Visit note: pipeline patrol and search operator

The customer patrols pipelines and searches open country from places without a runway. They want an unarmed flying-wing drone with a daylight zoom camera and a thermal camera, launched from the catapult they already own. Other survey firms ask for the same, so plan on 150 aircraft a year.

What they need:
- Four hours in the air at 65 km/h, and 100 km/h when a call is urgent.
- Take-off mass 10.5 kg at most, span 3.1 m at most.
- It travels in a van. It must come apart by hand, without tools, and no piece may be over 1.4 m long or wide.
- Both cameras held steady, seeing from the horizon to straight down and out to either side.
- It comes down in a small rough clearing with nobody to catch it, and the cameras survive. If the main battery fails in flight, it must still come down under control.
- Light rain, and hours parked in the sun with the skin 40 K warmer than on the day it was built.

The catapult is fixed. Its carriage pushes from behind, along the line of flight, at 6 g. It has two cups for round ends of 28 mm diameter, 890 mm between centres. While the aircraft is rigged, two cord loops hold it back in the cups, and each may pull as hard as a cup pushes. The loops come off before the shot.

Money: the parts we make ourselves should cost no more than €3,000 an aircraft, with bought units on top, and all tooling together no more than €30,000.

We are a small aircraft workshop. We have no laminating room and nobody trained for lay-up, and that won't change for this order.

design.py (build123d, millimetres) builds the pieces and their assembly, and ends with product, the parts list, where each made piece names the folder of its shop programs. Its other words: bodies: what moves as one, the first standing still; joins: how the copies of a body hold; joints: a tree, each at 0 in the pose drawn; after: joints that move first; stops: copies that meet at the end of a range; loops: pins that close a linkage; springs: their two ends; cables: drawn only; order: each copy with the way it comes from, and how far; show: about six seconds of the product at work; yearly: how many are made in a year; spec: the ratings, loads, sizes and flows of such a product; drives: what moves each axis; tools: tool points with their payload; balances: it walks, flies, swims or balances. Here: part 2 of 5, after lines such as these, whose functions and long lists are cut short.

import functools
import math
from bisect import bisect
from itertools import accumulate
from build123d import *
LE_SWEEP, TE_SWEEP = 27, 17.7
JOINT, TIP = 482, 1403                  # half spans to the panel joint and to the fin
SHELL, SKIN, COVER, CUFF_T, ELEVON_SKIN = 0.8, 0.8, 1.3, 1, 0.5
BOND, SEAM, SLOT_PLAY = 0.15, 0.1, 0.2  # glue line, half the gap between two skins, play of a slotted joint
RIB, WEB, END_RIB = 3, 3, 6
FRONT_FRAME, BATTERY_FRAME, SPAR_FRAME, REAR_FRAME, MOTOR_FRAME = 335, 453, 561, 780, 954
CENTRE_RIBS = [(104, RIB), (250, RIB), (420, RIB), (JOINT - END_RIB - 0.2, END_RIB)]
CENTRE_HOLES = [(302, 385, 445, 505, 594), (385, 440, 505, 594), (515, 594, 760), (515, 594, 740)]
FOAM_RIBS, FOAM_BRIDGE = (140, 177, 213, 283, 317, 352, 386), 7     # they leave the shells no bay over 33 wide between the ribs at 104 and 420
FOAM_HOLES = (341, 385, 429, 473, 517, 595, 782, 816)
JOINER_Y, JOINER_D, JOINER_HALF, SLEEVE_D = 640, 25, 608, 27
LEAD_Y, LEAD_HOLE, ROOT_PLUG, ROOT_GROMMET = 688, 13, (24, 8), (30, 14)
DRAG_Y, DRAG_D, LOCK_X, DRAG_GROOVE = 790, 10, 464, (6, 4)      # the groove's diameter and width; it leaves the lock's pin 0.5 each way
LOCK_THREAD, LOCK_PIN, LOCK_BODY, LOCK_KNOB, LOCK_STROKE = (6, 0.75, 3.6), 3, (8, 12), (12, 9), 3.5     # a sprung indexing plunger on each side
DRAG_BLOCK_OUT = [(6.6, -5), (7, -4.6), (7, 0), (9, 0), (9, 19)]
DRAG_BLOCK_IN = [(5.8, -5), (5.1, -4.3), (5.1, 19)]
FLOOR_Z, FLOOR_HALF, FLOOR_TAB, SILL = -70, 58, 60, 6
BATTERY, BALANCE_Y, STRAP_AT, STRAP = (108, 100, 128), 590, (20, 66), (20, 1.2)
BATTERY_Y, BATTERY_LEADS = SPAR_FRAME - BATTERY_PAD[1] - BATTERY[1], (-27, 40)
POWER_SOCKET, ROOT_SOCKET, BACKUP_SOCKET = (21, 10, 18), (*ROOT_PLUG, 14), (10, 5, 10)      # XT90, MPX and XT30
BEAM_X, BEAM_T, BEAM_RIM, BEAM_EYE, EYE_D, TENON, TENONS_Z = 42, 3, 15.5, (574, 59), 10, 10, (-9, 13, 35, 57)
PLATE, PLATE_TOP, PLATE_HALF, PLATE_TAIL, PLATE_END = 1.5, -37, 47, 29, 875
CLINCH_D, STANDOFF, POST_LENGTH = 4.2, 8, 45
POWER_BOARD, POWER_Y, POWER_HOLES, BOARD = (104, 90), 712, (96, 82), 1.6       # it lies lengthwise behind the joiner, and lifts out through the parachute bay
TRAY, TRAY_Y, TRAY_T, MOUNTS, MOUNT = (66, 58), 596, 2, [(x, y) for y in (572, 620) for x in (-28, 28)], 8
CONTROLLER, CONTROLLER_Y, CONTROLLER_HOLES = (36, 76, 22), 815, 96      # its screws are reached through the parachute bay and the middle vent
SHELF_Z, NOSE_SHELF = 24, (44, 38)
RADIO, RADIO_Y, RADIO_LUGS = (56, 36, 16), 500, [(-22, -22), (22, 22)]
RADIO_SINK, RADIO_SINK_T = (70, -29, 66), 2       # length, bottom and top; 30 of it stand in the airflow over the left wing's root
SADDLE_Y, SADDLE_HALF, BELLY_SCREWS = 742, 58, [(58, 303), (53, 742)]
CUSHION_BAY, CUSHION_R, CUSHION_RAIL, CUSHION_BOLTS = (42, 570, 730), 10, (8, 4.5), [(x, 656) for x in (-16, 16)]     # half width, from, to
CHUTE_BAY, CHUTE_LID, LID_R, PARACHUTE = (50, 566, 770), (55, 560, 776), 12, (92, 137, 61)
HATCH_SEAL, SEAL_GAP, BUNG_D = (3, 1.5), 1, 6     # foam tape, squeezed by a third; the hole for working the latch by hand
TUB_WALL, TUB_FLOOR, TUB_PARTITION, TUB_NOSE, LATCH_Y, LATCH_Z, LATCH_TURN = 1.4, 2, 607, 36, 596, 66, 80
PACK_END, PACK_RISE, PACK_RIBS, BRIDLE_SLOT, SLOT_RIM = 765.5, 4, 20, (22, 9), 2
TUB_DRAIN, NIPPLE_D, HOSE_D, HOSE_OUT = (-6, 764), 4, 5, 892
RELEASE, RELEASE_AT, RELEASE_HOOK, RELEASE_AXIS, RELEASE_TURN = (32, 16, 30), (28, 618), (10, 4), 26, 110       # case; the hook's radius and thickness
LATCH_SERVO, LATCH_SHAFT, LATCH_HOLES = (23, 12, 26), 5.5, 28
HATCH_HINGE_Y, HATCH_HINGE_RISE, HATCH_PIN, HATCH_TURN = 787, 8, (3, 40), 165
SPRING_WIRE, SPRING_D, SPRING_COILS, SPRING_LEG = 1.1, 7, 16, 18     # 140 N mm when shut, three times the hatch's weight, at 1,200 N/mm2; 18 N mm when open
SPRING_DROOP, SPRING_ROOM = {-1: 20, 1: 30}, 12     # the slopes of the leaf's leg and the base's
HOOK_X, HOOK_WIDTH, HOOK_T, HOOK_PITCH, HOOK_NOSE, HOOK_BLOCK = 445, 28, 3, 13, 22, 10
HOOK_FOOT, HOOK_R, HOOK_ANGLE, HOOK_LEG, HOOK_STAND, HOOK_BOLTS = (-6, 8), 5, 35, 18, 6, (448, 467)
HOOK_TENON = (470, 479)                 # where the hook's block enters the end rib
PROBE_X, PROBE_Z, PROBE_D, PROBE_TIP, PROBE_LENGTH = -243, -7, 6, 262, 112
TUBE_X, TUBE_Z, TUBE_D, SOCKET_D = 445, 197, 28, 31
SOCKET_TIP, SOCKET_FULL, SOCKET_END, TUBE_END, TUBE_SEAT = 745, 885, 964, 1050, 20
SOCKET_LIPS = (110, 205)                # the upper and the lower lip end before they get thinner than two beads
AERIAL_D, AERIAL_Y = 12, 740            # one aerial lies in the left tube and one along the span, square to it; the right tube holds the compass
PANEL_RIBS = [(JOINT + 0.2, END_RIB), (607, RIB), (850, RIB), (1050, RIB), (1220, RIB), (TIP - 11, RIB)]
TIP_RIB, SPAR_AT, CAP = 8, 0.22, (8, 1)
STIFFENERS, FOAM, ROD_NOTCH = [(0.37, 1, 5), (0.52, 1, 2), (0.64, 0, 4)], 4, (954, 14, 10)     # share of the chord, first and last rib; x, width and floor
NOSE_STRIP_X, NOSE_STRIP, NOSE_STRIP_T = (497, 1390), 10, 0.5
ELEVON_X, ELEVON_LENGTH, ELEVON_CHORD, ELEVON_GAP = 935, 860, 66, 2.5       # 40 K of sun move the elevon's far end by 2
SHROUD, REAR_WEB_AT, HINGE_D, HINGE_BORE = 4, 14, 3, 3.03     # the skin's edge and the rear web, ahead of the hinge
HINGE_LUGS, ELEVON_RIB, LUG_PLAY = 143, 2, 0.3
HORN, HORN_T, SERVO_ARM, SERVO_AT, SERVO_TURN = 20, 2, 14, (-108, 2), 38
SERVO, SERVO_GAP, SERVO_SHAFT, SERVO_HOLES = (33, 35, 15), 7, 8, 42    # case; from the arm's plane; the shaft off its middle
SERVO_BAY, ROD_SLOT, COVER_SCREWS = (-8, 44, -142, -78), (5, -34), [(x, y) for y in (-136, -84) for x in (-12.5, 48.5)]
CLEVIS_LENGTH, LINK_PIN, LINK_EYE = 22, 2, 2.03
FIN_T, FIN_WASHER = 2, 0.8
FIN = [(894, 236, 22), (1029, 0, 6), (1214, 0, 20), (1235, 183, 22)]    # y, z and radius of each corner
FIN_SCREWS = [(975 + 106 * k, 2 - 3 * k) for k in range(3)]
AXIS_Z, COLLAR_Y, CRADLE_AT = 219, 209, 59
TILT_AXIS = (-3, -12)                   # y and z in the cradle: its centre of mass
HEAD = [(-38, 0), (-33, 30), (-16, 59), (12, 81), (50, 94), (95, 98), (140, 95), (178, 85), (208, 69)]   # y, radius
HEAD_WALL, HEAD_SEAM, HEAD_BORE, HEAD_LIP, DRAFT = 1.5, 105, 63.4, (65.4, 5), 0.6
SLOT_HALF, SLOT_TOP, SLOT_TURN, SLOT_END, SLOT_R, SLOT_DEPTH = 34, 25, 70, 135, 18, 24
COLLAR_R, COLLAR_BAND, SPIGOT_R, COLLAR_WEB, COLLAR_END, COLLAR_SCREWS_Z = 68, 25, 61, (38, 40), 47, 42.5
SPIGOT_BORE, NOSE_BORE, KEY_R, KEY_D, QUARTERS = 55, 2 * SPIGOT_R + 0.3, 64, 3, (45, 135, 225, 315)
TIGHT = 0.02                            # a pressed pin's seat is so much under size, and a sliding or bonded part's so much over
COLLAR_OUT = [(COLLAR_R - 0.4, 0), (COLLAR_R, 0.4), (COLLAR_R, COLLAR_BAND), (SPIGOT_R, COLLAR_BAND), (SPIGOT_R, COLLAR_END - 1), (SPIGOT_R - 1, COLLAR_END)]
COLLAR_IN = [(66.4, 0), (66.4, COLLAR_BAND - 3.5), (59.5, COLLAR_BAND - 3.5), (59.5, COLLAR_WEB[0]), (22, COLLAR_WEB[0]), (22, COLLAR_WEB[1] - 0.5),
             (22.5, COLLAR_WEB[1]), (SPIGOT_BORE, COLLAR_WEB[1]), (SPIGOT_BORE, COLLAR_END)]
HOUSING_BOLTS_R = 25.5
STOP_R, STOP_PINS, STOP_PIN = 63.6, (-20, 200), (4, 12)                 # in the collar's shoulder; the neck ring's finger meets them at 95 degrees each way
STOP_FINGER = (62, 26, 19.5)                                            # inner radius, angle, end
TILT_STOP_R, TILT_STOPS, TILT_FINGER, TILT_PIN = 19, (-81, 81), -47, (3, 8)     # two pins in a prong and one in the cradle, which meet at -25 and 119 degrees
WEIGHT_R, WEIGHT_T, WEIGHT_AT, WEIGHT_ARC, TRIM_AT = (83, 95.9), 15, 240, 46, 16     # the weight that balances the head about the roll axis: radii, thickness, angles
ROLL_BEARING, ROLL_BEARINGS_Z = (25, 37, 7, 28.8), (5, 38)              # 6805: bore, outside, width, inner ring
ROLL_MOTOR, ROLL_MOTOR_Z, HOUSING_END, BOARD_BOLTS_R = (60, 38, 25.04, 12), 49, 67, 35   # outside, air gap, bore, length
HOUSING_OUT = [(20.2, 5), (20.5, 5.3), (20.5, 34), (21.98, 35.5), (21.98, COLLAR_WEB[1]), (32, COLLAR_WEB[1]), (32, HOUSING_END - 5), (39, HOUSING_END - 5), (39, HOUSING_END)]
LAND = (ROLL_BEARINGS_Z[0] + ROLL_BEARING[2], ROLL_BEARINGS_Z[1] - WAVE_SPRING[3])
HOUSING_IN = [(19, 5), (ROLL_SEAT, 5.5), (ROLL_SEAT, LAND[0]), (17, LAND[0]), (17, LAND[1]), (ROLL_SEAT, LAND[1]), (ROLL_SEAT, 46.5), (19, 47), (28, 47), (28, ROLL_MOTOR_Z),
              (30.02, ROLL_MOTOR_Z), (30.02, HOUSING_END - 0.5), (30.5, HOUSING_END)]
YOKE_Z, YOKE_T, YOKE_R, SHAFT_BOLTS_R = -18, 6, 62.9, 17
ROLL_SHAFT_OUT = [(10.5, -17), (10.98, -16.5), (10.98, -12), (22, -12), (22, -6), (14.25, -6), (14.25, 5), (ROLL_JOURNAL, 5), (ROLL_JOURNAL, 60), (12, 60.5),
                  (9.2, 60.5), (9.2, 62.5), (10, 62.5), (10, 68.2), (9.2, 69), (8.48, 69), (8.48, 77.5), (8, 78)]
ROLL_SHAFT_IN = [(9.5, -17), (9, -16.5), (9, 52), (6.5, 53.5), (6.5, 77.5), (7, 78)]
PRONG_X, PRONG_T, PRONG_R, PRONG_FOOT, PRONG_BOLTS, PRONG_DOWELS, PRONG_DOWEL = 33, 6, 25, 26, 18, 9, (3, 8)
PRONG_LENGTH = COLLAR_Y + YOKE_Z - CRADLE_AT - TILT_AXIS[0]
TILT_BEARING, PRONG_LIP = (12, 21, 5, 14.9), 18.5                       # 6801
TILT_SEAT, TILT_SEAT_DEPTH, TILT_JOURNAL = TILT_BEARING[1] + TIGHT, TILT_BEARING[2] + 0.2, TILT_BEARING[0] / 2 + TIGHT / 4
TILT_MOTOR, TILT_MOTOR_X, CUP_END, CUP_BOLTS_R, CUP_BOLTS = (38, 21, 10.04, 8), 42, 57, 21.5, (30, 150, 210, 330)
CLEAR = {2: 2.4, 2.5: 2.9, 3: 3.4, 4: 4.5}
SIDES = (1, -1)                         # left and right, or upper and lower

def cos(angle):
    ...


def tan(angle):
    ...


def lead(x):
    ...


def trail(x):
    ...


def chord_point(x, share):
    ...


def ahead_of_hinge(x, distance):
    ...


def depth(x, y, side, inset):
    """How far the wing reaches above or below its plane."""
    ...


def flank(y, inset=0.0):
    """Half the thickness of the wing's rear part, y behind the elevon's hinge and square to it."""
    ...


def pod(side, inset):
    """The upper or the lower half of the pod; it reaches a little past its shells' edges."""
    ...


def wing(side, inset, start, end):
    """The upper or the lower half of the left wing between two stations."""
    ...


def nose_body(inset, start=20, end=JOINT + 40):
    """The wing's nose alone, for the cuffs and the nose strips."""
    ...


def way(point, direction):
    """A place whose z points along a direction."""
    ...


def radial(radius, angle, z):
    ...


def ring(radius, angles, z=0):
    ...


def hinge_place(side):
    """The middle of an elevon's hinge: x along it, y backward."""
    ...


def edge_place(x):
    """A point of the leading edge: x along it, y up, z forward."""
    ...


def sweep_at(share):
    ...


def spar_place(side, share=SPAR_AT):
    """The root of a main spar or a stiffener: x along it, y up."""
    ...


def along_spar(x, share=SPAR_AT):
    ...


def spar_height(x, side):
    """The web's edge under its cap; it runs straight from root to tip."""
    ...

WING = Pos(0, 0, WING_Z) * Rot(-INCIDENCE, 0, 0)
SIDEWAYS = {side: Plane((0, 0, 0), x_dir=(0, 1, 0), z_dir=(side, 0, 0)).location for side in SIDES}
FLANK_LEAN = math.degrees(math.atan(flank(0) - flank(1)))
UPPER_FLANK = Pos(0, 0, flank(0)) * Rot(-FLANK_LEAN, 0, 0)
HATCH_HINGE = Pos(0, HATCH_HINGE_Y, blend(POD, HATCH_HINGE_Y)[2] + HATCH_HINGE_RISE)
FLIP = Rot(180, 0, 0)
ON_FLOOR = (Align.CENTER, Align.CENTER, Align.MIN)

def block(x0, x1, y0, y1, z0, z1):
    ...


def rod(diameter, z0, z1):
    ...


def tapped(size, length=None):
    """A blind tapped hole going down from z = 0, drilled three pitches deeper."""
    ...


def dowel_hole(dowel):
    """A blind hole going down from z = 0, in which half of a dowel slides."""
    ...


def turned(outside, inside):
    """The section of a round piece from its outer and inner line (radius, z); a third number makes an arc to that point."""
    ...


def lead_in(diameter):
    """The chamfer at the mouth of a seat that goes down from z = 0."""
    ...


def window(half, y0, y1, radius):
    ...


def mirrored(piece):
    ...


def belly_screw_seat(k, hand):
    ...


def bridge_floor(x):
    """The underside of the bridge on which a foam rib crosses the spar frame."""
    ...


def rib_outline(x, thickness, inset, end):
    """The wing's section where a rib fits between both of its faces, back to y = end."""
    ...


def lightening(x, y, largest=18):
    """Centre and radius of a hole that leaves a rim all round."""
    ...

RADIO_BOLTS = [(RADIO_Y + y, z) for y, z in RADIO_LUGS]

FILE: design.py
def centre_rib(k):
    x, thickness = CENTRE_RIBS[k]
    outline = rib_outline(x, thickness, SHELL + BOND, trail(x) - 16)
    with BuildPart() as rib:
        with BuildSketch():
            add(outline)
            for y in (FRONT_FRAME, SPAR_FRAME)[k > 0:]:
                with Locations((y + WEB / 2, -30)):
                    Rectangle(WEB + SLOT_PLAY, 60, mode=Mode.SUBTRACT)
            with Locations((JOINER_Y, 0)):
                Circle(JOINER_D / 2 + 0.1, mode=Mode.SUBTRACT)
            for centre, radius in (lightening(x, y, 22 if k else 18) for y in CENTRE_HOLES[k]):
                with Locations(centre):
                    Circle(radius, mode=Mode.SUBTRACT)
            with Locations((LEAD_Y, 0)):
                if k < 3:
                    Circle(LEAD_HOLE / 2, mode=Mode.SUBTRACT)
                else:
                    Rectangle(*[size + SLOT_PLAY for size in ROOT_GROMMET], mode=Mode.SUBTRACT)
            if k == 0:
                with Locations(*RADIO_BOLTS):
                    Circle(3.5, mode=Mode.SUBTRACT)
            if k == 1:
                with Locations((AERIAL_Y, 0)):
                    Circle(AERIAL_D / 2 + 0.1, mode=Mode.SUBTRACT)
            if k == 2:
                with Locations(*[(y, 0) for y in HOOK_BOLTS]):
                    Circle(CLEAR[3] / 2, mode=Mode.SUBTRACT)
            if k == 3:
                with Locations((DRAG_Y, 0)):
                    Circle(DRAG_BLOCK_OUT[1][0] + 0.05, mode=Mode.SUBTRACT)
                with Locations((sum(HOOK_TENON) / 2, 0)):
                    Rectangle(HOOK_TENON[1] - HOOK_TENON[0] + SLOT_PLAY, HOOK_BLOCK + SLOT_PLAY, mode=Mode.SUBTRACT)
        extrude(amount=thickness)
    return rib.part


def make_inner_rib():
    return centre_rib(0)


def make_middle_rib():
    return centre_rib(1)


def make_hook_rib():
    return centre_rib(2)


def make_end_rib():
    return centre_rib(3)


def foam_rib(k):
    x = FOAM_RIBS[k]
    outline = rib_outline(x, FOAM, SHELL + BOND, trail(x) - 22)
    holes = [lightening(x + FOAM, y, 19) for y in FOAM_HOLES if y > lead(x) + 35]
    # The leads and the aerial along the span pass through the last two
    holes += [((y, 0), max(lightening(x, y)[1], least)) for y, least in ((LEAD_Y, LEAD_HOLE / 2), (AERIAL_Y, AERIAL_D / 2 + 0.5 if k > 1 else 3))]
    with BuildPart() as rib:
        with BuildSketch():
            add(outline)
            with Locations((SPAR_FRAME + WEB / 2, bridge_floor(x))):
                Rectangle(WEB + SLOT_PLAY, 80, align=(Align.CENTER, Align.MAX), mode=Mode.SUBTRACT)
            with Locations((JOINER_Y, 0)):
                Circle(JOINER_D / 2 + 0.1, mode=Mode.SUBTRACT)
            for centre, radius in (hole for hole in holes if hole[1] >= 3):
                with Locations(centre):
                    Circle(radius, mode=Mode.SUBTRACT)
        extrude(amount=FOAM)
    return rib.part


def make_foam_rib_a():
    return foam_rib(0)


def make_foam_rib_b():
    return foam_rib(1)


def make_foam_rib_c():
    return foam_rib(2)


def make_foam_rib_d():
    return foam_rib(3)


def make_foam_rib_e():
    return foam_rib(4)


def make_foam_rib_f():
    return foam_rib(5)


def make_foam_rib_g():
    return foam_rib(6)


def make_radio_sink():
    """The radio is screwed to it on thermal paste; its top stands out through the shell as a cooling fin, and keeps the radio within 25 K of the air."""
    length, bottom, top = RADIO_SINK
    front, rear = RADIO_Y - length / 2, RADIO_Y + length / 2
    with BuildPart() as sink:
        with BuildSketch() as outline:
            Polygon((front, bottom), (front + 24, bottom), (rear, -RADIO[1] / 2), (rear, top), (front + 12, top), (front, top - 26), align=None)
            fillet(outline.vertices(), 5)
            with Locations(*RADIO_BOLTS):
                Circle(CLINCH_D / 2, mode=Mode.SUBTRACT)
        extrude(amount=RADIO_SINK_T)
    return sink.part


def make_root_grommet():
    """Lets a root socket give way to its plug when a panel is slid on."""
    with BuildPart() as grommet:
        with BuildSketch():
            RectangleRounded(*ROOT_GROMMET, 1.5)
            RectangleRounded(*ROOT_PLUG, 1.5, mode=Mode.SUBTRACT)
        extrude(amount=END_RIB)
    return grommet.part


def make_battery_floor():
    front, rear = BATTERY_FRAME + WEB, SPAR_FRAME
    with BuildPart() as floor:
        with BuildSketch():
            with Locations((0, (front + rear) / 2)):
                Rectangle(2 * FLOOR_HALF, rear - front)
                Rectangle(FLOOR_TAB, rear - front + 2 * WEB)
            with Locations(*[(hand * FLOOR_HALF, BATTERY_Y + y) for hand in SIDES for y in STRAP_AT]):
                Rectangle(2 * FLOOR_HALF - BATTERY[0], STRAP[0] + 2, mode=Mode.SUBTRACT)
        extrude(amount=WEB)
    return floor.part


def make_battery_stop():
    """Stands behind the sill and hangs on the battery's leads. It spreads the girth's pull over the ends of all cells: 365 N when the parachute opens."""
    width, _, height = BATTERY
    with BuildPart() as stop:
        with BuildSketch():
            add(window(width / 2 + STRAP[1], FLOOR_Z + WEB, FLOOR_Z + WEB + height - 4, 8))
            with Locations(BATTERY_LEADS):
                RectangleRounded(POWER_SOCKET[0] + 5, POWER_SOCKET[1] + 4, 4, mode=Mode.SUBTRACT)
        extrude(amount=WEB)
    return stop.part


def make_nose_shelf():
    with BuildPart() as shelf:
        with BuildSketch() as outline:
            Rectangle(*NOSE_SHELF, align=(Align.CENTER, Align.MAX))
            fillet(outline.vertices().group_by(Axis.Y)[0], 5)
            Rectangle(24, 2 * WEB)
        extrude(amount=RIB)
    return shelf.part


BOARD_POSTS = [(hand * POWER_HOLES[1] / 2, POWER_Y + end * POWER_HOLES[0] / 2) for end in (-1, 1) for hand in (-1, 1)]
CONTROLLER_BOLTS = [(0, CONTROLLER_Y + end * CONTROLLER_HOLES / 2) for end in (-1, 1)]
CLINCH_NUTS = MOUNTS + CONTROLLER_BOLTS
PLATE_UNDER = PLATE_TOP - PLATE
POWER_Z = PLATE_UNDER + STANDOFF


def make_equipment_plate():
    """Carries the electronics and the cushion, and cools the motor controller."""
    front = SPAR_FRAME + WEB
    with BuildPart() as plate:
        with BuildSketch():
            add(window(PLATE_HALF, front, REAR_FRAME, 4))
            add(window(PLATE_TAIL, REAR_FRAME - 10, PLATE_END, 4))
            add(window(FLOOR_TAB / 2, SPAR_FRAME, front + 10, 1))
            for half, y0, y1 in ((22, 580, 612), (26, 628, 648), (26, 668, 728)):
                add(window(half, y0, y1, 8), mode=Mode.SUBTRACT)
            with Locations(*CUSHION_BOLTS):
                Circle(CLEAR[3] / 2, mode=Mode.SUBTRACT)
            with Locations(*BOARD_POSTS, *CLINCH_NUTS):
                Circle(CLINCH_D / 2, mode=Mode.SUBTRACT)
        extrude(amount=PLATE)
    return plate.part


def make_autopilot_tray():
    with BuildPart() as tray:
        with BuildSketch():
            RectangleRounded(*TRAY, 5)
            with Locations(*[(x, y - TRAY_Y) for x, y in MOUNTS]):
                Circle(CLEAR[3] / 2, mode=Mode.SUBTRACT)
        extrude(amount=TRAY_T)
    return tray.part


def make_belly_saddle():
    """Holds the equipment plate up from the belly, between the lower longerons."""
    room = pod(-1, SHELL + BOND)
    with BuildPart() as saddle:
        add(block(-SADDLE_HALF, SADDLE_HALF, SADDLE_Y - 6, SADDLE_Y + 6, -100, PLATE_TOP - PLATE))
        add(room, mode=Mode.INTERSECT)
        with BuildSketch(Plane.XZ.offset(-SADDLE_Y)):
            with Locations((0, -54)):
                SlotOverall(76, 20)
        extrude(amount=10, both=True, mode=Mode.SUBTRACT)
        add([belly_screw_seat(1, hand) * rod(5, -13, 0) for hand in SIDES], mode=Mode.SUBTRACT)
    return saddle.part


DRAG_TAP = way((0, DRAG_BLOCK_OUT[-1][0], CENTRE_RIBS[-1][0] - LOCK_X), (0, 1, 0))


def make_drag_block():
    """Its pilot sits in the end rib; it takes a panel's drag pin, and the plunger that locks it."""
    with BuildPart() as socket:
        revolve(turned(DRAG_BLOCK_OUT, DRAG_BLOCK_IN))
        add(DRAG_TAP * rod(LOCK_THREAD[0], -DRAG_BLOCK_OUT[-1][0], 0), mode=Mode.SUBTRACT)
    return socket.part


# ---------------------------------------------------------------- launch hooks, probe and aerials
HOOK_SCREWS = [edge_place(HOOK_X) * Pos(end * HOOK_PITCH / 2, 0, HOOK_STAND) for end in (-1, 1)]
HOOK_RIB_FACE = sum(CENTRE_RIBS[2])
HOOK_BLOCK_TAPS = HOOK_SCREWS + [way((HOOK_RIB_FACE, y, 0), (-1, 0, 0)) for y in HOOK_BOLTS]


def make_hook_block():
    """Bridges from the hook rib, to which it is screwed, to a mortise in the end rib, so that the hook twists neither."""
    def corner(along, forward):
        return tuple((edge_place(HOOK_X) * Pos(along, 0, forward)).position)[:2]

    half, (front, rear), rib = HOOK_NOSE / 2, HOOK_TENON, CENTRE_RIBS[3][0]
    tenon = [(rib - 1, front), (rib + END_RIB - 0.5, front), (rib + END_RIB - 0.5, rear), (rib - 4, rear)]
    with BuildPart() as hardpoint:
        with BuildSketch():
            Polygon(corner(-half, HOOK_STAND), corner(half, HOOK_STAND), corner(half, -16), *tenon, (HOOK_RIB_FACE + 18, HOOK_BOLTS[1] - 4), (HOOK_RIB_FACE + 12, HOOK_BOLTS[1] + 6),
                    (HOOK_RIB_FACE, HOOK_BOLTS[1] + 6), (HOOK_RIB_FACE, HOOK_BOLTS[0] - 7), corner(-half, -10), align=None)
            with Locations((HOOK_RIB_FACE + 22, HOOK_BOLTS[0] + 3)):
                Circle(6, mode=Mode.SUBTRACT)
        extrude(amount=HOOK_BLOCK / 2, both=True)
        with Locations(*HOOK_BLOCK_TAPS):
            add(tapped(3), mode=Mode.SUBTRACT)
    return hardpoint.part


def make_launch_hook():
    """Its foot lies on z = 0. A cord loop round the front of each leg holds the aircraft back in the carriage's cups while it is rigged and raised.
    The leg leans forward, so that the pull draws the loop into the bend. The loops are lifted off
    before the shot, so that nothing of the catapult stands ahead of the wing."""
    low, high = HOOK_FOOT
    with BuildPart() as hook:
        with BuildSketch(Plane.YZ):
            with BuildLine():
                foot = Line((low, HOOK_T / 2), (high, HOOK_T / 2))
                bend = JernArc(foot @ 1, (1, 0), HOOK_R + HOOK_T / 2, HOOK_ANGLE)
                PolarLine(bend @ 1, HOOK_LEG, HOOK_ANGLE)
            trace(line_width=HOOK_T)
        extrude(amount=HOOK_WIDTH / 2, both=True)
        with GridLocations(HOOK_PITCH, 0, 2, 1):
            add(rod(CLEAR[3], -1, HOOK_T + 1), mode=Mode.SUBTRACT)
    return hook.part


def make_probe_holder():
    reach = CENTRE_RIBS[1][0] + PROBE_X
    with BuildPart() as holder:
        Box(2 * reach, 14, 16, align=ON_FLOOR)
        Hole(PROBE_D / 2 + 0.1)
    return holder.part


def socket_place(hand):
    return Pos(hand * TUBE_X, SOCKET_END, TUBE_Z) * Rot(90, 0, 0)


def make_left_socket():
    """Straddles the trailing edge and runs out into the wing's underside; z points forward from its rear face."""
    here, radius = socket_place(1).inverse() * WING, SOCKET_D / 2
    full, tip, seat = SOCKET_END - SOCKET_FULL, SOCKET_END - SOCKET_TIP, TUBE_D / 2 - 1.1
    halves = [here * wing(side, -BOND, TUBE_X - 30, TUBE_X + 30 + side) for side in SIDES]
    with BuildPart() as socket:
        revolve(turned([(radius - 0.6, 0), (radius, 0.6), (radius, full), (4, tip, 850)],
                       [(seat + 0.5, 0), (seat, 0.5), (seat, TUBE_SEAT + 1), (6.1, TUBE_SEAT + 9), (6.1, 45), (5, 46), (7.5, 49), (10.5, 95), (2, 105), (0, 105), (0, tip)]))
        for half in halves:
            add(half, mode=Mode.SUBTRACT)
        add([block(-20, 20, 0, 20, SOCKET_LIPS[0], tip), block(-20, 20, -20, 20, SOCKET_LIPS[1], tip)], mode=Mode.SUBTRACT)
    return socket.part


def make_right_socket():
    return mirrored(make_left_socket())


TUBE_LENGTH = TUBE_END - SOCKET_END
TUBE_OUT = [(12.3, -TUBE_SEAT), (12.8, -TUBE_SEAT + 0.5), (12.8, 0), (TUBE_D / 2, 0), (TUBE_D / 2, TUBE_LENGTH - 2), (TUBE_D / 2 - 2, TUBE_LENGTH, 2)]
TUBE_IN = [(11, -TUBE_SEAT), (11, TUBE_LENGTH - 3), (0, TUBE_LENGTH - 3), (0, TUBE_LENGTH)]


def make_aerial_tube():
    with BuildPart() as tube:
        revolve(turned(TUBE_OUT, TUBE_IN))
    return tube.part


# ---------------------------------------------------------------- parachute bay
TUB_Z = POWER_Z + BOARD + POST_LENGTH
CHUTE_Z = TUB_Z + TUB_FLOOR
PACK_Z, PACK_FRONT = CHUTE_Z + PACK_RISE, PACK_END - PARACHUTE[1]
LATCH_SEAT = LATCH_Z - 13
LATCH_BOLTS = [(LATCH_SHAFT + end * LATCH_HOLES / 2, LATCH_Y) for end in (-1, 1)]


def make_parachute_tub():
    """A roof over autopilot and power board; its nose, between the bridle beams, holds the latch. Every hole in its floor has a raised rim but the drain
    at its low end, and the pack lies clear of the floor on two ribs."""
    half, front, rear = CHUTE_BAY[0] - 1, CHUTE_BAY[1] + 1, CHUTE_BAY[2] - 1
    under_hatch = pod(1, SHELL + BOND)
    with BuildPart() as tub:
        with BuildSketch(Plane.XY.offset(TUB_Z)):
            add([window(half, TUB_PARTITION, rear, 7), window(TUB_NOSE, front, TUB_PARTITION + 10, 7)])
        extrude(amount=90)
        with BuildSketch(Plane.XY.offset(CHUTE_Z)):
            add([window(half - TUB_WALL, TUB_PARTITION + TUB_WALL, rear - TUB_WALL, 5.5), window(TUB_NOSE - TUB_WALL, front + TUB_WALL, TUB_PARTITION, 5.5)])
        extrude(amount=90, mode=Mode.SUBTRACT)
        add(under_hatch, mode=Mode.INTERSECT)
        # The bridle's front legs and the hatch's lanyard lift out of three notches, and the nose drains through a fourth
        notches = [(hand * (TUB_NOSE + 1), hand * (half + 1), BEAM_EYE[1] - 8, 100) for hand in SIDES] + [(2, 10, LATCH_Z + 8, 100), (-24, -18, CHUTE_Z, CHUTE_Z + 3)]
        add([block(x0, x1, TUB_PARTITION - 1, TUB_PARTITION + 8, z0, z1) for x0, x1, z0, z1 in notches], mode=Mode.SUBTRACT)
        for (x, y), end in zip(LATCH_BOLTS, (-1, 1)):
            add(block(x - end * 2.2, x + end * 5, y - 4, TUB_PARTITION, CHUTE_Z, LATCH_SEAT))
            add(Pos(x, y) * rod(1.8, LATCH_SEAT - 8, LATCH_SEAT), mode=Mode.SUBTRACT)
        with Locations((LATCH_SHAFT, LATCH_Y, CHUTE_Z)):
            Cylinder(7.5, 5, align=ON_FLOOR)        # keeps water from the hole of the latch's lead
        with BuildSketch(Plane.XY.offset(CHUTE_Z)):
            with Locations(*BOARD_POSTS):
                Circle(4)
            with Locations(*[(hand * PACK_RIBS, (PACK_FRONT + PACK_END) / 2) for hand in SIDES]):
                Rectangle(2, PARACHUTE[1] - 12)
        extrude(amount=PACK_RISE)
        with BuildSketch(Plane.XY.offset(CHUTE_Z)):
            with Locations((0, JOINER_Y)):
                RectangleRounded(*[size + 2 * TUB_WALL for size in BRIDLE_SLOT], 4.4)
        extrude(amount=SLOT_RIM)
        # Two low walls keep the canopy release in its corner
        (x, y), (length, width, _) = RELEASE_AT, RELEASE
        left, back = x - length / 2 - 0.4, y + width / 2 + 0.4
        add([block(left - TUB_WALL, left, TUB_PARTITION + 1, y, CHUTE_Z, CHUTE_Z + 12), block(x - 10, x + 10, back, back + TUB_WALL, CHUTE_Z, CHUTE_Z + 12)])
        with BuildSketch(Plane.XY.offset(TUB_Z)):
            with Locations(*BOARD_POSTS):
                Circle(CLEAR[3] / 2)
            with Locations((0, JOINER_Y)):
                RectangleRounded(*BRIDLE_SLOT, 3)   # for the bridle's rear leg and the release's lead
            with Locations((LATCH_SHAFT, LATCH_Y)):
                Circle(6)
            with Locations(TUB_DRAIN):
                Circle(NIPPLE_D / 2 + 0.1)
        extrude(amount=TUB_FLOOR + 5, mode=Mode.SUBTRACT)
    return tub.part


KEEPER_HALF, KEEPER_RAMP = 7, (4, 0.9)  # the ramp's length and rise

def make_hatch_keeper():
    """Hangs from the hatch; the latch arm rides up a ramp onto its lip, and so draws the hatch onto its seal.
    Its nose, close behind the tub's wall, keeps the shut hatch on the hinge pin."""
    y, nose, under_hatch = CHUTE_BAY[1] + 7, CHUTE_BAY[1] + TUB_WALL + 1.8, pod(1, BOND - SEAL_GAP)
    with BuildPart() as keeper:
        with BuildSketch(Plane.YZ):
            Polygon((y, LATCH_Z - 3.2), (y + 11, LATCH_Z - 3.2), (y + 12, LATCH_Z - 2.2), (y + 12, LATCH_Z - 0.2), (y + 4, LATCH_Z - 0.2),
                    (y + 4, LATCH_Z + 9), (y + 8, LATCH_Z + 13), (y + 18, LATCH_Z + 14), (y + 18, 100), (nose, 100), (nose, LATCH_Z + 11), (y, LATCH_Z + 7), align=None)
        extrude(amount=KEEPER_HALF, both=True)
        with BuildSketch(Plane.XZ.offset(-y - 4)):
            with Locations((0, LATCH_Z - 0.2)):
                for hand in SIDES:
                    Polygon(*[(hand * (KEEPER_HALF - KEEPER_RAMP[0]), 0), (hand * KEEPER_HALF, -KEEPER_RAMP[1]), (hand * KEEPER_HALF, 0)][::hand], align=None)
        extrude(amount=-8, mode=Mode.SUBTRACT)
        add(under_hatch, mode=Mode.INTERSECT)
    return keeper.part


SPRING_PITCH = SPRING_WIRE + 0.05
SPRING_HALF = (SPRING_COILS * SPRING_PITCH + SPRING_WIRE) / 2
# Both legs leave the top of the coil, so that it unwinds as the hatch opens
SPRING_LEGS = {end: Rot(-end * droop, 0, 0) * way((end * SPRING_COILS * SPRING_PITCH / 2, 0, SPRING_D / 2), (end * SPRING_PITCH, end * math.pi * SPRING_D, 0))
               for end, droop in SPRING_DROOP.items()}


def make_hinge_base():
    """Two lugs on the pod's back; the hatch folds back on the ramp behind them."""
    back = HATCH_HINGE.inverse() * pod(1, -BOND)
    with BuildPart() as base:
        with BuildSketch(Plane.YZ):
            Circle(4)
            Polygon((-4, 0), (-6, -14), (30, -14), (30, -7.5), (17, 1), (0, 1), align=None)
        extrude(amount=HATCH_PIN[1] / 2, both=True)
        add(block(-14.3, 14.3, -10, 9, -20, 10), mode=Mode.SUBTRACT)
        add(Rot(-HATCH_TURN, 0, 0) * block(-14.3, 14.3, -30, 0, -4, 4), mode=Mode.SUBTRACT)
        add(back, mode=Mode.SUBTRACT)
        add(SIDEWAYS[1] * rod(HATCH_PIN[0] + 0.1, -25, 25), mode=Mode.SUBTRACT)
        add(SPRING_LEGS[1] * rod(SPRING_WIRE + 0.6, 0, SPRING_LEG + 2), mode=Mode.SUBTRACT)
    return base.part


def make_hinge_leaf():
    """Its jaws are open to the back: once the hatch has swung up, the air draws it off the pin, and it goes with the pilot chute."""
    hatch = HATCH_HINGE.inverse() * pod(1, -SEAL_GAP - COVER - BOND)
    with BuildPart() as leaf:
        with BuildSketch(Plane.YZ):
            Circle(4)
            Polygon((0, 4), (-14, 4), (-40, -1.5), (-40, -10), (-SPRING_ROOM - 1, -10), (-SPRING_ROOM - 1, -4.4), (0, -4), align=None)
        extrude(amount=14, both=True)
        add(block(-SPRING_HALF - 0.4, SPRING_HALF + 0.4, -SPRING_ROOM, 10, -10, 10), mode=Mode.SUBTRACT)
        add(hatch, mode=Mode.SUBTRACT)
        with BuildSketch(Plane.YZ):
            SlotCenterPoint((3, 0), (6, 0), HATCH_PIN[0] + 0.2)
        extrude(amount=15, both=True, mode=Mode.SUBTRACT)
        add(SPRING_LEGS[-1] * rod(SPRING_WIRE + 0.6, 0, SPRING_LEG + 2), mode=Mode.SUBTRACT)
    return leaf.part


# ---------------------------------------------------------------- wing panels
SKIN_END = TIP - TIP_RIB - SEAM


def skin_trim(side):
    """What is routed out of a left panel's skin, seen from above."""
    x0, x1, y0, y1 = SERVO_BAY
    with BuildSketch() as trim:
        with Locations(hinge_place(1)):
            add(window(ELEVON_LENGTH / 2 + ELEVON_GAP, -SHROUD, ELEVON_CHORD + 6, 1.6))
            if side > 0:    # the linkage lies on top
                add(Pos((x0 + x1) / 2, 0) * window((x1 - x0) / 2, y0, y1, 3))
                add(window(ROD_SLOT[0], y1 - 10, ROD_SLOT[1], 3))
                add(window(HORN_T / 2 + 1, -SHROUD - 8, 4, 1.6))
                add([Pos(x, (UPPER_FLANK * Pos(x, y)).position.Y) * window(2, -2, 2, 1.9) for x, y in COVER_SCREWS])
    return trim.sketch


@functools.cache
def panel_skin(side):
    outside, inside, trim = wing(side, 0, JOINT - 5, TIP), wing(side, SKIN, JOINT - 15, TIP + 10), skin_trim(side)
    with BuildPart() as skin:
        add(outside)
        add(block(JOINT + SEAM, SKIN_END, 0, 1400, side * SEAM, side * 60), mode=Mode.INTERSECT)
        add(inside, mode=Mode.SUBTRACT)
        extrude(trim, amount=60, both=True, mode=Mode.SUBTRACT)
    return skin.part


def make_left_upper_skin():
    return panel_skin(1)


def make_left_lower_skin():
    return panel_skin(-1)


def make_right_upper_skin():
    return mirrored(panel_skin(1))


def make_right_lower_skin():
    return mirrored(panel_skin(-1))


SPAR_ENDS = (sum(PANEL_RIBS[0]) + 1, PANEL_RIBS[-1][0] - 1)
SPAR_TONGUE, SPAR_SLOTS = (24, 12), (680, 740, 800, 900, 950, 1000, 1105, 1165, 1275, 1335)
CAP_LENGTH = 990


def crossing(width, thickness, share=SPAR_AT):
    """The slot that a part of that width needs where it crosses another at a spar's sweep."""
    return width / cos(sweep_at(share)) + thickness * tan(sweep_at(share)) + SLOT_PLAY


def make_main_spar():
    """The web between the carbon caps; the ribs drop into its slots."""
    root, tip = SPAR_ENDS
    with BuildPart() as spar:
        with BuildSketch():
            Polygon(*[(along_spar(x), side * spar_height(x, side)) for x, side in ((root, -1), (tip, -1), (tip, 1), (root, 1))], align=None)
            with Locations((along_spar(root), 0)):
                Rectangle(11, SPAR_TONGUE[0])
            with Locations((along_spar(tip), 0)):
                Rectangle(6, SPAR_TONGUE[1])
            with Locations(*[(along_spar(x + t / 2), 30) for x, t in PANEL_RIBS[1:-1]]):
                Rectangle(crossing(RIB, WEB), 60, mode=Mode.SUBTRACT)
            for x in SPAR_SLOTS:
                up, down = (spar_height(x, side) for side in SIDES)
                with Locations((along_spar(x), (up - down) / 2)):
                    SlotOverall(42, round(up + down - 24), mode=Mode.SUBTRACT)
        extrude(amount=WEB / 2, both=True)
    return spar.part


def cap_place(hand, side):
    x0, x1 = SPAR_ENDS[0] + 3, SPAR_ENDS[1]
    slope = math.degrees(math.atan2(spar_height(x1, side) - spar_height(x0, side), along_spar(x1) - along_spar(x0)))
    return spar_place(hand) * Pos(along_spar(x0), side * (spar_height(x0, side) + CAP[1] / 2), 0) * Rot(0, 0, side * slope)


def stiffener(k):
    (share, first, last), inner_ribs = STIFFENERS[k], PANEL_RIBS[1:-1]
    root, tip = max(PANEL_RIBS[first][0] - 10, SPAR_ENDS[0] + 1), min(sum(PANEL_RIBS[last]) + 10, SPAR_ENDS[1] - 1)

    def corner(x, side):
        return along_spar(x, share), side * min(depth(x, chord_point(x, share) + dy, side, SKIN + BOND) for dy in (-FOAM / 2, FOAM / 2))

    with BuildPart() as web:
        with BuildSketch():
            Polygon(corner(root, -1), corner(tip, -1), corner(tip, 1), corner(root, 1), align=None)
            with Locations(*[(along_spar(x + t / 2, share), 30) for x, t in inner_ribs if root < x < tip]):
                Rectangle(crossing(RIB, FOAM, share), 60, mode=Mode.SUBTRACT)
            if k == len(STIFFENERS) - 1:
                with Locations((along_spar(ROD_NOTCH[0], share), ROD_NOTCH[2] + 10)):
                    Rectangle(ROD_NOTCH[1], 20, mode=Mode.SUBTRACT)
            else:
                for (along, up), (_, down) in ((corner(x, 1), corner(x, -1)) for x in SPAR_SLOTS if root < x < tip):
                    with Locations((along, (up + down) / 2)):
                        SlotOverall(44, round(up - down - 20), mode=Mode.SUBTRACT)
        extrude(amount=FOAM / 2, both=True)
    return web.part


def make_front_stiffener():
    return stiffener(0)


def make_middle_stiffener():
    return stiffener(1)


def make_rear_stiffener():
    return stiffener(2)


def nose_strip_body(inset):
    return edge_place(NOSE_STRIP_X[0]).inverse() * nose_body(inset, JOINT - 15, TIP + 10)


@functools.cache
def make_left_nose_strip():
    """Lies inside the leading edge and laps the seam, 10 on each skin."""
    outside, inside = nose_strip_body(SKIN + BOND), nose_strip_body(SKIN + BOND + NOSE_STRIP_T)
    with BuildPart() as strip:
        add(outside)
        add(block(0, (NOSE_STRIP_X[1] - NOSE_STRIP_X[0]) / cos(LE_SWEEP), -50, 50, -NOSE_STRIP, 10), mode=Mode.INTERSECT)
        add(inside, mode=Mode.SUBTRACT)
    return strip.part


def make_right_nose_strip():
    return mirrored(make_left_nose_strip())


LEAD_AT = 0.445                         # the servo's lead runs through the holes at this share of the chord
RIB_HOLES = [(0.12, 0.31, 0.6), (0.12, LEAD_AT, 0.58), (0.12, 0.295, LEAD_AT, 0.58), (0.12, 0.295, LEAD_AT, 0.55), (0.12, 0.295, LEAD_AT, 0.55), (0.33, 0.46)]
TIP_HOLES = (0.3, 0.44, 0.65)


def panel_rib(k):
    x, thickness = PANEL_RIBS[k]
    middle, spar_y, is_end = x + thickness / 2, chord_point(x + thickness / 2, SPAR_AT), k in (0, len(PANEL_RIBS) - 1)
    outline = rib_outline(x, thickness, SKIN + BOND, trail(x) - 14 if is_end else ahead_of_hinge(x, REAR_WEB_AT + RIB))
    with BuildPart() as rib:
        with BuildSketch():
            add(outline)
            if is_end:
                with Locations((spar_y, 0)):
                    Rectangle(crossing(WEB, thickness), SPAR_TONGUE[k > 0] + SLOT_PLAY, mode=Mode.SUBTRACT)
            else:
                for share, width in [(SPAR_AT, WEB)] + [(share, FOAM) for share, first, last in STIFFENERS if first <= k <= last]:
                    with Locations((chord_point(middle, share), -30)):
                        Rectangle(crossing(width, thickness, share), 60, mode=Mode.SUBTRACT)
                with Locations((lead(x + thickness) + NOSE_STRIP / cos(LE_SWEEP) + 0.5, 0)):
                    Rectangle(30, 60, align=(Align.MAX, Align.CENTER), mode=Mode.SUBTRACT)
                with Locations(*[(spar_y, side * (spar_height(middle, side) + 4.8)) for side in SIDES]):
                    Rectangle(crossing(CAP[0], thickness), 10, mode=Mode.SUBTRACT)
            for centre, radius in (lightening(x + thickness, chord_point(x, share)) for share in RIB_HOLES[k]):
                with Locations(centre):
                    Circle(radius - 2, mode=Mode.SUBTRACT)
            if k < 2:
                with Locations((JOINER_Y, 0)):
                    Circle(SLEEVE_D / 2 + 0.1, mode=Mode.SUBTRACT)
            if k == 0:
                with Locations((LEAD_Y, 0)):
                    Rectangle(*[size + SLOT_PLAY for size in ROOT_PLUG], mode=Mode.SUBTRACT)
                with Locations((DRAG_Y, 0)):
                    Circle(DRAG_D / 2 + 0.05, mode=Mode.SUBTRACT)
            if k == len(PANEL_RIBS) - 1:
                with Locations((ahead_of_hinge(middle, 0), 0)):
                    Circle(3, mode=Mode.SUBTRACT)
                with Locations(*FIN_SCREWS[:2]):
                    Circle(3, mode=Mode.SUBTRACT)
        extrude(amount=thickness)
    return rib.part


def make_root_rib():
    return panel_rib(0)


def make_sleeve_rib():
    return panel_rib(1)


def make_third_rib():
    return panel_rib(2)


def make_fourth_rib():
    return panel_rib(3)


def make_fifth_rib():
    return panel_rib(4)


def make_outer_rib():
    return panel_rib(5)


def make_tip_rib():
    """Closes the panel and takes the fin's screws; the hinge pin goes in through it."""
    x = TIP - TIP_RIB
    outline = rib_outline(x, 0.01, 0, trail(x))
    with BuildPart() as rib:
        with BuildSketch():
            add(outline)
            with Locations(FIN_SCREWS[-1]):
                SlotOverall(18, 10)
            with Locations(*FIN_SCREWS):
                Circle(2, mode=Mode.SUBTRACT)
            with Locations((ahead_of_hinge(x + TIP_RIB / 2, 0), 0)):
                Circle(4, mode=Mode.SUBTRACT)
            for (y, z), radius in (lightening(x, chord_point(x, share)) for share in TIP_HOLES):
                with Locations((y, z)):
                    SlotOverall(34, 2 * radius + 2, mode=Mode.SUBTRACT)
        extrude(amount=TIP_RIB)
    return rib.part


def make_fin():
    with BuildPart() as fin:
        with BuildSketch() as outline:
            Polygon(*[corner[:2] for corner in FIN], align=None)
            for y, z, radius in FIN:
                fillet(outline.vertices().sort_by_distance((y, z, 0))[0], radius)
            with Locations(*[tuple((WING * Pos(0, y, z)).position)[1:] for y, z in FIN_SCREWS]):
                Circle(CLEAR[4] / 2, mode=Mode.SUBTRACT)
        extrude(amount=FIN_T)
    return fin.part


REAR_WEB_HALF = 473
END_LUG_X = ELEVON_LENGTH / 2 + ELEVON_GAP
LUG_TAB = 8


def make_rear_web():
    with BuildPart() as web:
        with BuildSketch():
            Rectangle(2 * REAR_WEB_HALF, 2 * flank(-REAR_WEB_AT, SKIN + BOND))
            with Locations(*[(end * x, 0) for end in (-1, 1) for x in (HINGE_LUGS, END_LUG_X + RIB / 2)]):
                Rectangle(RIB + SLOT_PLAY, LUG_TAB + SLOT_PLAY, mode=Mode.SUBTRACT)
        extrude(amount=RIB)
    return web.part


def lug(end, nose):
    def edge(y):
        return flank(y, SKIN + BOND)

    with BuildPart() as piece:
        with BuildSketch():
            Polygon((-REAR_WEB_AT, -edge(-REAR_WEB_AT)), (end, -edge(end)), *nose, (end, edge(end)), (-REAR_WEB_AT, edge(-REAR_WEB_AT)), align=None)
            with Locations((-REAR_WEB_AT, 0)):
                Rectangle(2 * RIB, LUG_TAB)
            Circle(HINGE_BORE / 2, mode=Mode.SUBTRACT)
        extrude(amount=RIB)
    return piece.part


def make_hinge_lug():
    return lug(-6, [(2, -4), (4.2, -1.8), (4.2, 1.8), (2, 4)])


def make_end_lug():
    """Carries the hinge pin and closes the wing beside the elevon."""
    return lug(ELEVON_CHORD - 10, [])


def elevon_section(inset, foot, end=ELEVON_CHORD):
    """The upper half of the elevon, whose nose is round about the hinge."""
    radius, end = flank(0) * cos(FLANK_LEAN) - inset, end - inset
    with BuildSketch() as section:
        with BuildLine():
            nose = CenterArc((0, 0), radius, 90 - FLANK_LEAN, 90 + FLANK_LEAN)
            Polyline(nose @ 1, *([(-radius, -foot)] if foot else []), (end, -foot), (end, flank(end, inset)), nose @ 0)
        make_face()
    return section.sketch


def elevon_trim(side):
    """The slots for the hinge lugs and the horn, seen square to the flank."""
    with BuildSketch() as trim:
        for end in (-1, 1):
            add(Pos(end * HINGE_LUGS, 0) * window(RIB / 2 + 1.5, -14, 5, 1.6))
        if side > 0:
            add(window(HORN_T / 2 + 0.7, -6.5, 12, 1.6))
    return trim.sketch


def elevon_skin(side):
    plane = Plane((0, 0, 0), x_dir=(0, 1, 0), z_dir=(side, 0, 0))
    outside, inside, trim = plane * elevon_section(0, 0), plane * elevon_section(ELEVON_SKIN, 1), Rot(-side * FLANK_LEAN, 0, 0) * elevon_trim(side)
    with BuildPart() as skin:
        extrude(outside, amount=ELEVON_LENGTH / 2 - SEAM, both=True)
        extrude(inside, amount=ELEVON_LENGTH, both=True, mode=Mode.SUBTRACT)
        Box(2 * ELEVON_LENGTH, 200, 2 * SEAM, mode=Mode.SUBTRACT)
        extrude(trim, amount=20, both=True, mode=Mode.SUBTRACT)
    return skin.part


def make_elevon_upper_skin():
    return elevon_skin(1)


def make_elevon_lower_skin():
    return elevon_skin(-1)


def elevon_former(thickness, arm):
    half = elevon_section(ELEVON_SKIN + BOND, 0, ELEVON_CHORD - 8)
    with BuildPart() as former:
        with BuildSketch():
            add([half, half.mirror(Plane.XZ)])
            if arm:
                Polygon((-3.5, 5), (12, 5), (3.6, HORN + 1.5), (-3.5, HORN), align=None)
                with Locations((0, HORN)):
                    Circle(4)
                    Circle(LINK_EYE / 2, mode=Mode.SUBTRACT)
            Circle(HINGE_BORE / 2, mode=Mode.SUBTRACT)
        extrude(amount=thickness / 2, both=True)
    return former.part


def make_elevon_rib():
    return elevon_former(ELEVON_RIB, False)


def make_elevon_horn():
    return elevon_former(HORN_T, True)


SERVO_BOLTS = [(SERVO_GAP + SERVO[0] / 2, SERVO_AT[0] - SERVO_SHAFT + end * SERVO_HOLES / 2) for end in (-1, 1)]
SERVO_FLOOR = SERVO_AT[1] - SERVO[2] / 2 - 0.3
SERVO_LEAD, SERVO_LINK, SERVO_PLUG, SERVO_LINK_AT = (-92, -1.2), (8, 3.2, 14), 10, (4, -85, SERVO_FLOOR + 1.6)


@functools.cache
def make_left_servo_frame():
    """Hangs under the upper skin; the servo lies on its two posts, and its socket behind it."""
    x0, x1, y0, y1 = SERVO_BAY
    middle, half, wall = Pos((x0 + x1) / 2, 0), (x1 - x0) / 2, 1.6
    room = hinge_place(1).inverse() * wing(1, SKIN + BOND, ELEVON_X - 60, ELEVON_X + 160)
    over = block(-40, 90, -170, -50, 2, 60).cut(room)
    with BuildPart() as frame:
        with BuildSketch(Plane.XY.offset(SERVO_FLOOR - wall)):
            add(middle * window(half + wall, y0 - wall, y1 + wall, 4))
            with Locations(*[(x, y + 3) for x, y in COVER_SCREWS]):
                SlotOverall(11, 7, rotation=90)
        extrude(amount=45)
        extrude(middle * Pos(0, 0, SERVO_FLOOR) * window(half, y0, y1, 2.5), amount=45, mode=Mode.SUBTRACT)
        add(over, mode=Mode.SUBTRACT)
        with Locations(*[(x, y, SERVO_FLOOR) for x, y in SERVO_BOLTS]):
            Box(12, 6.4, SERVO_AT[1] - 1 - SERVO_FLOOR, align=ON_FLOOR)
        add([Pos(x, y) * rod(1.8, SERVO_FLOOR, 5) for x, y in SERVO_BOLTS], mode=Mode.SUBTRACT)
        add([UPPER_FLANK * Pos(x, y) * rod(1.8, -11, 1) for x, y in COVER_SCREWS], mode=Mode.SUBTRACT)
        add(block(-ROD_SLOT[0], ROD_SLOT[0], y1 - 1, y1 + 5, 9, 40), mode=Mode.SUBTRACT)
        add(way((x0, *SERVO_LEAD), (1, 0, 0)) * rod(9, -4, 2), mode=Mode.SUBTRACT)
    return frame.part


def make_right_servo_frame():
    return mirrored(make_left_servo_frame())


@functools.cache
def make_left_servo_cover():
    """Lies flat on the upper skin, with a hood over the pushrod."""
    x0, x1, y0, y1 = SERVO_BAY
    half, end = ROD_SLOT[0], ROD_SLOT[1] - 2
    with BuildPart() as cover:
        with BuildSketch():
            add(Pos((x0 + x1) / 2, 0) * window((x1 - x0) / 2 + 9, y0 - 5, y1 + 3, 5))
            add(window(half + 4, y1, end, 2))
        extrude(amount=1.2)
        with BuildSketch(Plane.YZ):
            Polygon((-118, 0), (end, 0), (end, 10.7), (-62, 9.2), (-118, 1.2), align=None)
        extrude(amount=half + 0.8, both=True)
        with BuildSketch(Plane.YZ):
            Polygon((-117, -1), (end + 1, -1), (end + 1, 9.5), (-62, 8), (-117, 0), align=None)
        extrude(amount=half - 0.4, both=True, mode=Mode.SUBTRACT)
        add([Pos(x, y) * rod(2.5, 0, 2) for x, y in COVER_SCREWS], mode=Mode.SUBTRACT)
    return cover.part


def make_right_servo_cover():
    return mirrored(make_left_servo_cover())


DRAG_FLANGE = sum(PANEL_RIBS[0])
DRAG_OUT = [(DRAG_GROOVE[0] / 2 - 0.4, LOCK_X - 8 - DRAG_FLANGE), (DRAG_D / 2 - 0.03, LOCK_X - 4 - DRAG_FLANGE), (DRAG_D / 2 - 0.03, 0), (8.5, 0), (8.5, 2)]
DRAG_IN = [(0, DRAG_OUT[0][1]), (0, 2)]


def make_drag_pin():
    """Keeps a panel from turning on the joiner; its cone lifts the lock's sprung pin, which then stands in its groove."""
    diameter, width = DRAG_GROOVE
    with BuildPart() as pin:
        revolve(turned(DRAG_OUT, DRAG_IN))
        with BuildSketch(Plane.XZ):
            with Locations((diameter / 2, LOCK_X - DRAG_FLANGE)):
                Rectangle(DRAG_D, width, align=(Align.MIN, Align.CENTER))
        revolve(mode=Mode.SUBTRACT)
    return pin.part


# ---------------------------------------------------------------- camera head
def head_section(inset, end):
    """Half the head's section, inset from the outside, back to y = end."""
    outline = Edge.make_spline([Vector(r, y - COLLAR_Y) for y, r in HEAD], tangents=[(1, 0), (-0.55, 0.83)])
    points = [outline @ (k / 24) + (outline % (k / 24)).rotate(Axis.Z, 90) * inset for k in range(25)]
    points = [(max(p.X, 0), p.Y) for p in points]
    with BuildSketch(Plane.XZ) as section:
        with BuildLine():
            side = Spline(points, tangents=[(1, 0), outline % 1])
            Polyline(side @ 1, ((side @ 1).X, end), (0, end), side @ 0)
        make_face()
    return section.sketch


def head_slot(grow):
    """The opening that the cameras look through; the roll frame's y points down. It widens toward the nose by the mould's draft."""
    end, turn = SLOT_END - COLLAR_Y + grow, SLOT_TURN - COLLAR_Y
    wider = grow + tan(DRAFT) * (turn - end)
    with BuildPart() as slot:
        with BuildSketch(Plane.XY.offset(end)):
            with Locations((0, 130)):
                Rectangle(2 * (SLOT_HALF + wider), 130 + SLOT_TOP + wider, align=(Align.CENTER, Align.MAX))
        extrude(amount=-210)
        draft([face for face in slot.faces() if abs(face.normal_at().Z) < 0.5], Plane.XY.offset(end), DRAFT)
        add(block(-50, 50, -50, 20, turn, 0), mode=Mode.SUBTRACT)
        top, back = slot.faces().sort_by(Axis.Y)[0], slot.faces().sort_by(Axis.Z)[-1]
        fillet([*top.edges().sort_by(SortBy.LENGTH)[-2:], *back.edges().filter_by(Axis.Y)], SLOT_R + grow)
    return slot.part


HEAD_SCREW_Z, HEAD_SCREW_R = YOKE_Z + YOKE_T / 2, 73
NECK_Z, SEAM_Z = HEAD[-1][0] - COLLAR_Y, HEAD_SEAM - COLLAR_Y
HEAD_SEATS = [radial(HEAD_SCREW_R, angle, HEAD_SCREW_Z) for angle in QUARTERS]


@functools.cache
def head_body(inset):
    return revolve(head_section(inset, 0))


def head_hollow():
    """What the slot's lining leaves free; it widens toward the back by the mould's draft."""
    front = head_section(SLOT_DEPTH, 0) & block(0, 100, -1, 1, -300, SEAM_Z - 6)
    radius = front.bounding_box().max.X
    with BuildPart() as hollow:
        revolve(front.face())
        with Locations((0, 0, SEAM_Z - 6)):
            Cone(radius, radius + 60 * tan(DRAFT), 60, align=ON_FLOOR)
    return hollow.part


def make_head_nose():
    """The head's front half."""
    outside, inside, in_barrel, hollow = head_body(0), head_body(HEAD_WALL), head_body(HEAD_WALL + BOND), head_hollow()
    slot, around_slot, behind = head_slot(0), head_slot(HEAD_WALL), block(-100, 100, -100, 100, SEAM_Z, 10)
    with BuildPart() as lining:
        add(around_slot)
        add(in_barrel, mode=Mode.INTERSECT)
        add(behind, mode=Mode.INTERSECT)
    with BuildPart() as room:
        add(inside)
        add(around_slot, mode=Mode.SUBTRACT)
    with BuildPart() as nose:
        add(outside)
        add([behind, room.part], mode=Mode.SUBTRACT)
        add(lining.part)
        add([hollow, slot], mode=Mode.SUBTRACT)
    return nose.part


WEIGHT = Pos(0, 0, SEAM_Z + 1) * Rot(0, 0, WEIGHT_AT)
TRIM_SCREWS = [Pos(place) for place in ring(sum(WEIGHT_R) / 2, (-TRIM_AT, TRIM_AT))]


def make_head_barrel():
    """Two ribs inside it locate the balance weight."""
    outside, inside, slot = head_body(0), head_body(HEAD_WALL), head_slot(0)
    ribs = [WEIGHT * Rot(0, 0, end * WEIGHT_ARC / 2) * block(WEIGHT_R[1] - 2, 100, end * BOND, end * 2, -2, 50) for end in SIDES]
    with BuildPart() as room:
        add(inside)
        add(ribs, mode=Mode.SUBTRACT)
    with BuildPart() as barrel:
        add(outside)
        add(block(-100, 100, -100, 100, SEAM_Z, NECK_Z - 0.5), mode=Mode.INTERSECT)
        add([room.part, slot], mode=Mode.SUBTRACT)
        add([seat * rod(7.5, 0, 12) for seat in HEAD_SEATS], mode=Mode.SUBTRACT)
    return barrel.part


def make_balance_weight():
    """Brings the head's centre of mass onto the roll axis."""
    inner, outer = WEIGHT_R
    with BuildPart() as weight:
        with BuildSketch():
            Circle(outer)
            Circle(inner, mode=Mode.SUBTRACT)
            Polygon((0, 0), *[point[:2] for point in ring(2 * outer, (-WEIGHT_ARC / 2, WEIGHT_ARC / 2))], align=None, mode=Mode.INTERSECT)
            with Locations(*TRIM_SCREWS):
                Circle(2, mode=Mode.SUBTRACT)
        extrude(amount=WEIGHT_T)
    return weight.part


def make_neck_ring():
    """Glued into the barrel."""
    (lip_r, lip), (finger_r, finger_angle, finger_end), in_barrel = HEAD_LIP, STOP_FINGER, head_body(HEAD_WALL + BOND)
    finger = turned([(lip_r, NECK_Z - 4), (lip_r, finger_end)], [(HEAD_BORE, NECK_Z - 4), (finger_r, NECK_Z - 2), (finger_r, finger_end)])
    with BuildPart() as neck:
        add(rod(2 * lip_r + 10, NECK_Z - 7, NECK_Z - 1))
        for angle in QUARTERS:
            add(Rot(0, 0, angle) * block(YOKE_R + 0.15, HEAD_SCREW_R + 4, -6, 6, HEAD_SCREW_Z - 7, NECK_Z - 1))
        add(in_barrel, mode=Mode.INTERSECT)
        revolve(turned([(lip_r + 2.1, NECK_Z - 1), (lip_r, NECK_Z + 1.1), (lip_r, lip)], [(0, NECK_Z - 1), (0, lip)]))     # runs inside the collar as a labyrinth seal
        add(rod(2 * HEAD_BORE, NECK_Z - 8, lip + 1), mode=Mode.SUBTRACT)
        revolve(Rot(0, 0, 90 - finger_angle / 2) * finger, revolution_arc=finger_angle)
        add([seat * rod(CLEAR[3], -20, 1).fuse(rod(7.5, 0, 12)) for seat in HEAD_SEATS], mode=Mode.SUBTRACT)
    return neck.part


def make_collar():
    """Its web is the bulkhead that keeps the weather in the head out of the pod."""
    with BuildPart() as collar:
        revolve(turned(COLLAR_OUT, COLLAR_IN))
        with Locations(*ring(HOUSING_BOLTS_R, QUARTERS)):
            add(rod(CLEAR[3], COLLAR_WEB[0] - 1, COLLAR_WEB[1] + 1), mode=Mode.SUBTRACT)
        with Locations(*[radial(0, angle, COLLAR_SCREWS_Z) for angle in QUARTERS]):
            add(rod(4, SPIGOT_BORE - 1, SPIGOT_R), mode=Mode.SUBTRACT)
        for places, diameter in (([(KEY_R, 0)], KEY_D), (ring(STOP_R, STOP_PINS), STOP_PIN[0])):
            with Locations(*places):
                add(rod(diameter - TIGHT, COLLAR_BAND - 4, COLLAR_BAND), mode=Mode.SUBTRACT)
    return collar.part


def make_roll_housing():
    with BuildPart() as housing:
        revolve(turned(HOUSING_OUT, HOUSING_IN))
        with Locations(*ring(HOUSING_BOLTS_R, QUARTERS)):
            add(rod(3, COLLAR_WEB[1], ROLL_MOTOR_Z - 1), mode=Mode.SUBTRACT)
        with Locations(*ring(BOARD_BOLTS_R, QUARTERS)):
            add(rod(3, HOUSING_END - 5, HOUSING_END), mode=Mode.SUBTRACT)
    return housing.part


def make_roll_shaft():
    with BuildPart() as shaft:
        revolve(turned(ROLL_SHAFT_OUT, ROLL_SHAFT_IN))
        with Locations(*ring(SHAFT_BOLTS_R, QUARTERS)):
            add(rod(3, YOKE_Z + YOKE_T, YOKE_Z + 2 * YOKE_T), mode=Mode.SUBTRACT)
    return shaft.part


SPACER_Z = ROLL_BEARINGS_Z[1] + ROLL_BEARING[2]
SPACER_R = (14.25, 12.55)


def spacer(length):
    with BuildPart() as sleeve:
        Cylinder(SPACER_R[0], length, align=ON_FLOOR)
        Hole(SPACER_R[1])
    return sleeve.part


def make_rotor_spacer():
    return spacer(ROLL_MOTOR_Z - SPACER_Z)


def make_bearing_spacer():
    return spacer(ROLL_BEARINGS_Z[1] - LAND[0])


PRONG_SCREWS, YOKE_DOWELS = ([(hand * (PRONG_X + PRONG_T / 2), end * y - TILT_AXIS[1]) for hand in SIDES for end in (-1, 1)] for y in (PRONG_BOLTS, PRONG_DOWELS))
YOKE_TAPS, YOKE_PILOT = [radial(YOKE_R, angle, YOKE_T / 2) for angle in QUARTERS], 22
PRONG_TAPS, PRONG_SOCKETS = ([way((PRONG_LENGTH, end * y, PRONG_T / 2), (1, 0, 0)) for end in (-1, 1)] for y in (PRONG_BOLTS, PRONG_DOWELS))


def make_yoke_plate():
    """Joins the prongs, each on two dowels, to the roll shaft; its four arms carry the head shell."""
    with BuildPart() as plate:
        with BuildSketch() as outline:
            with Locations((0, -TILT_AXIS[1])):
                Rectangle(2 * (PRONG_X + PRONG_T + 2), 2 * PRONG_FOOT)
            Circle(SHAFT_BOLTS_R + 5)
            for angle in QUARTERS[:2]:
                Rectangle(2 * YOKE_R, 10, rotation=angle)
            fillet([v for v in outline.vertices() if math.hypot(v.X, v.Y) < YOKE_R], 2.2)
            Circle(YOKE_PILOT / 2, mode=Mode.SUBTRACT)
            with Locations(*ring(SHAFT_BOLTS_R, QUARTERS), *PRONG_SCREWS):
                Circle(CLEAR[3] / 2, mode=Mode.SUBTRACT)
            with Locations(*YOKE_DOWELS):
                Circle((PRONG_DOWEL[0] - TIGHT) / 2, mode=Mode.SUBTRACT)
        extrude(amount=YOKE_T)
        add(Pos(0, 0, YOKE_T) * lead_in(YOKE_PILOT), mode=Mode.SUBTRACT)
        with Locations(*YOKE_TAPS):
            add(tapped(3), mode=Mode.SUBTRACT)
    return plate.part


def make_prong():
    with BuildPart() as prong:
        with BuildSketch():
            Circle(PRONG_R)
            Polygon((0, -PRONG_R), (PRONG_LENGTH, -PRONG_R), (PRONG_LENGTH, PRONG_R), (0, PRONG_R), align=None)
            with Locations((PRONG_LENGTH / 2 + 7, 0)):
                RectangleRounded(PRONG_LENGTH - 38, 36, 12, mode=Mode.SUBTRACT)
            with Locations(*ring(TILT_STOP_R, TILT_STOPS)):
                Circle((TILT_PIN[0] - TIGHT) / 2, mode=Mode.SUBTRACT)
            Circle(PRONG_LIP / 2, mode=Mode.SUBTRACT)
            with Locations(*ring(CUP_BOLTS_R, CUP_BOLTS)):
                Circle(2.5 / 2, mode=Mode.SUBTRACT)
        extrude(amount=PRONG_T)
        add([rod(TILT_SEAT, 0, TILT_SEAT_DEPTH), FLIP * lead_in(TILT_SEAT)], mode=Mode.SUBTRACT)
        with Locations(*PRONG_TAPS):
            add(tapped(3), mode=Mode.SUBTRACT)
        with Locations(*PRONG_SOCKETS):
            add(dowel_hole(PRONG_DOWEL), mode=Mode.SUBTRACT)
    return prong.part
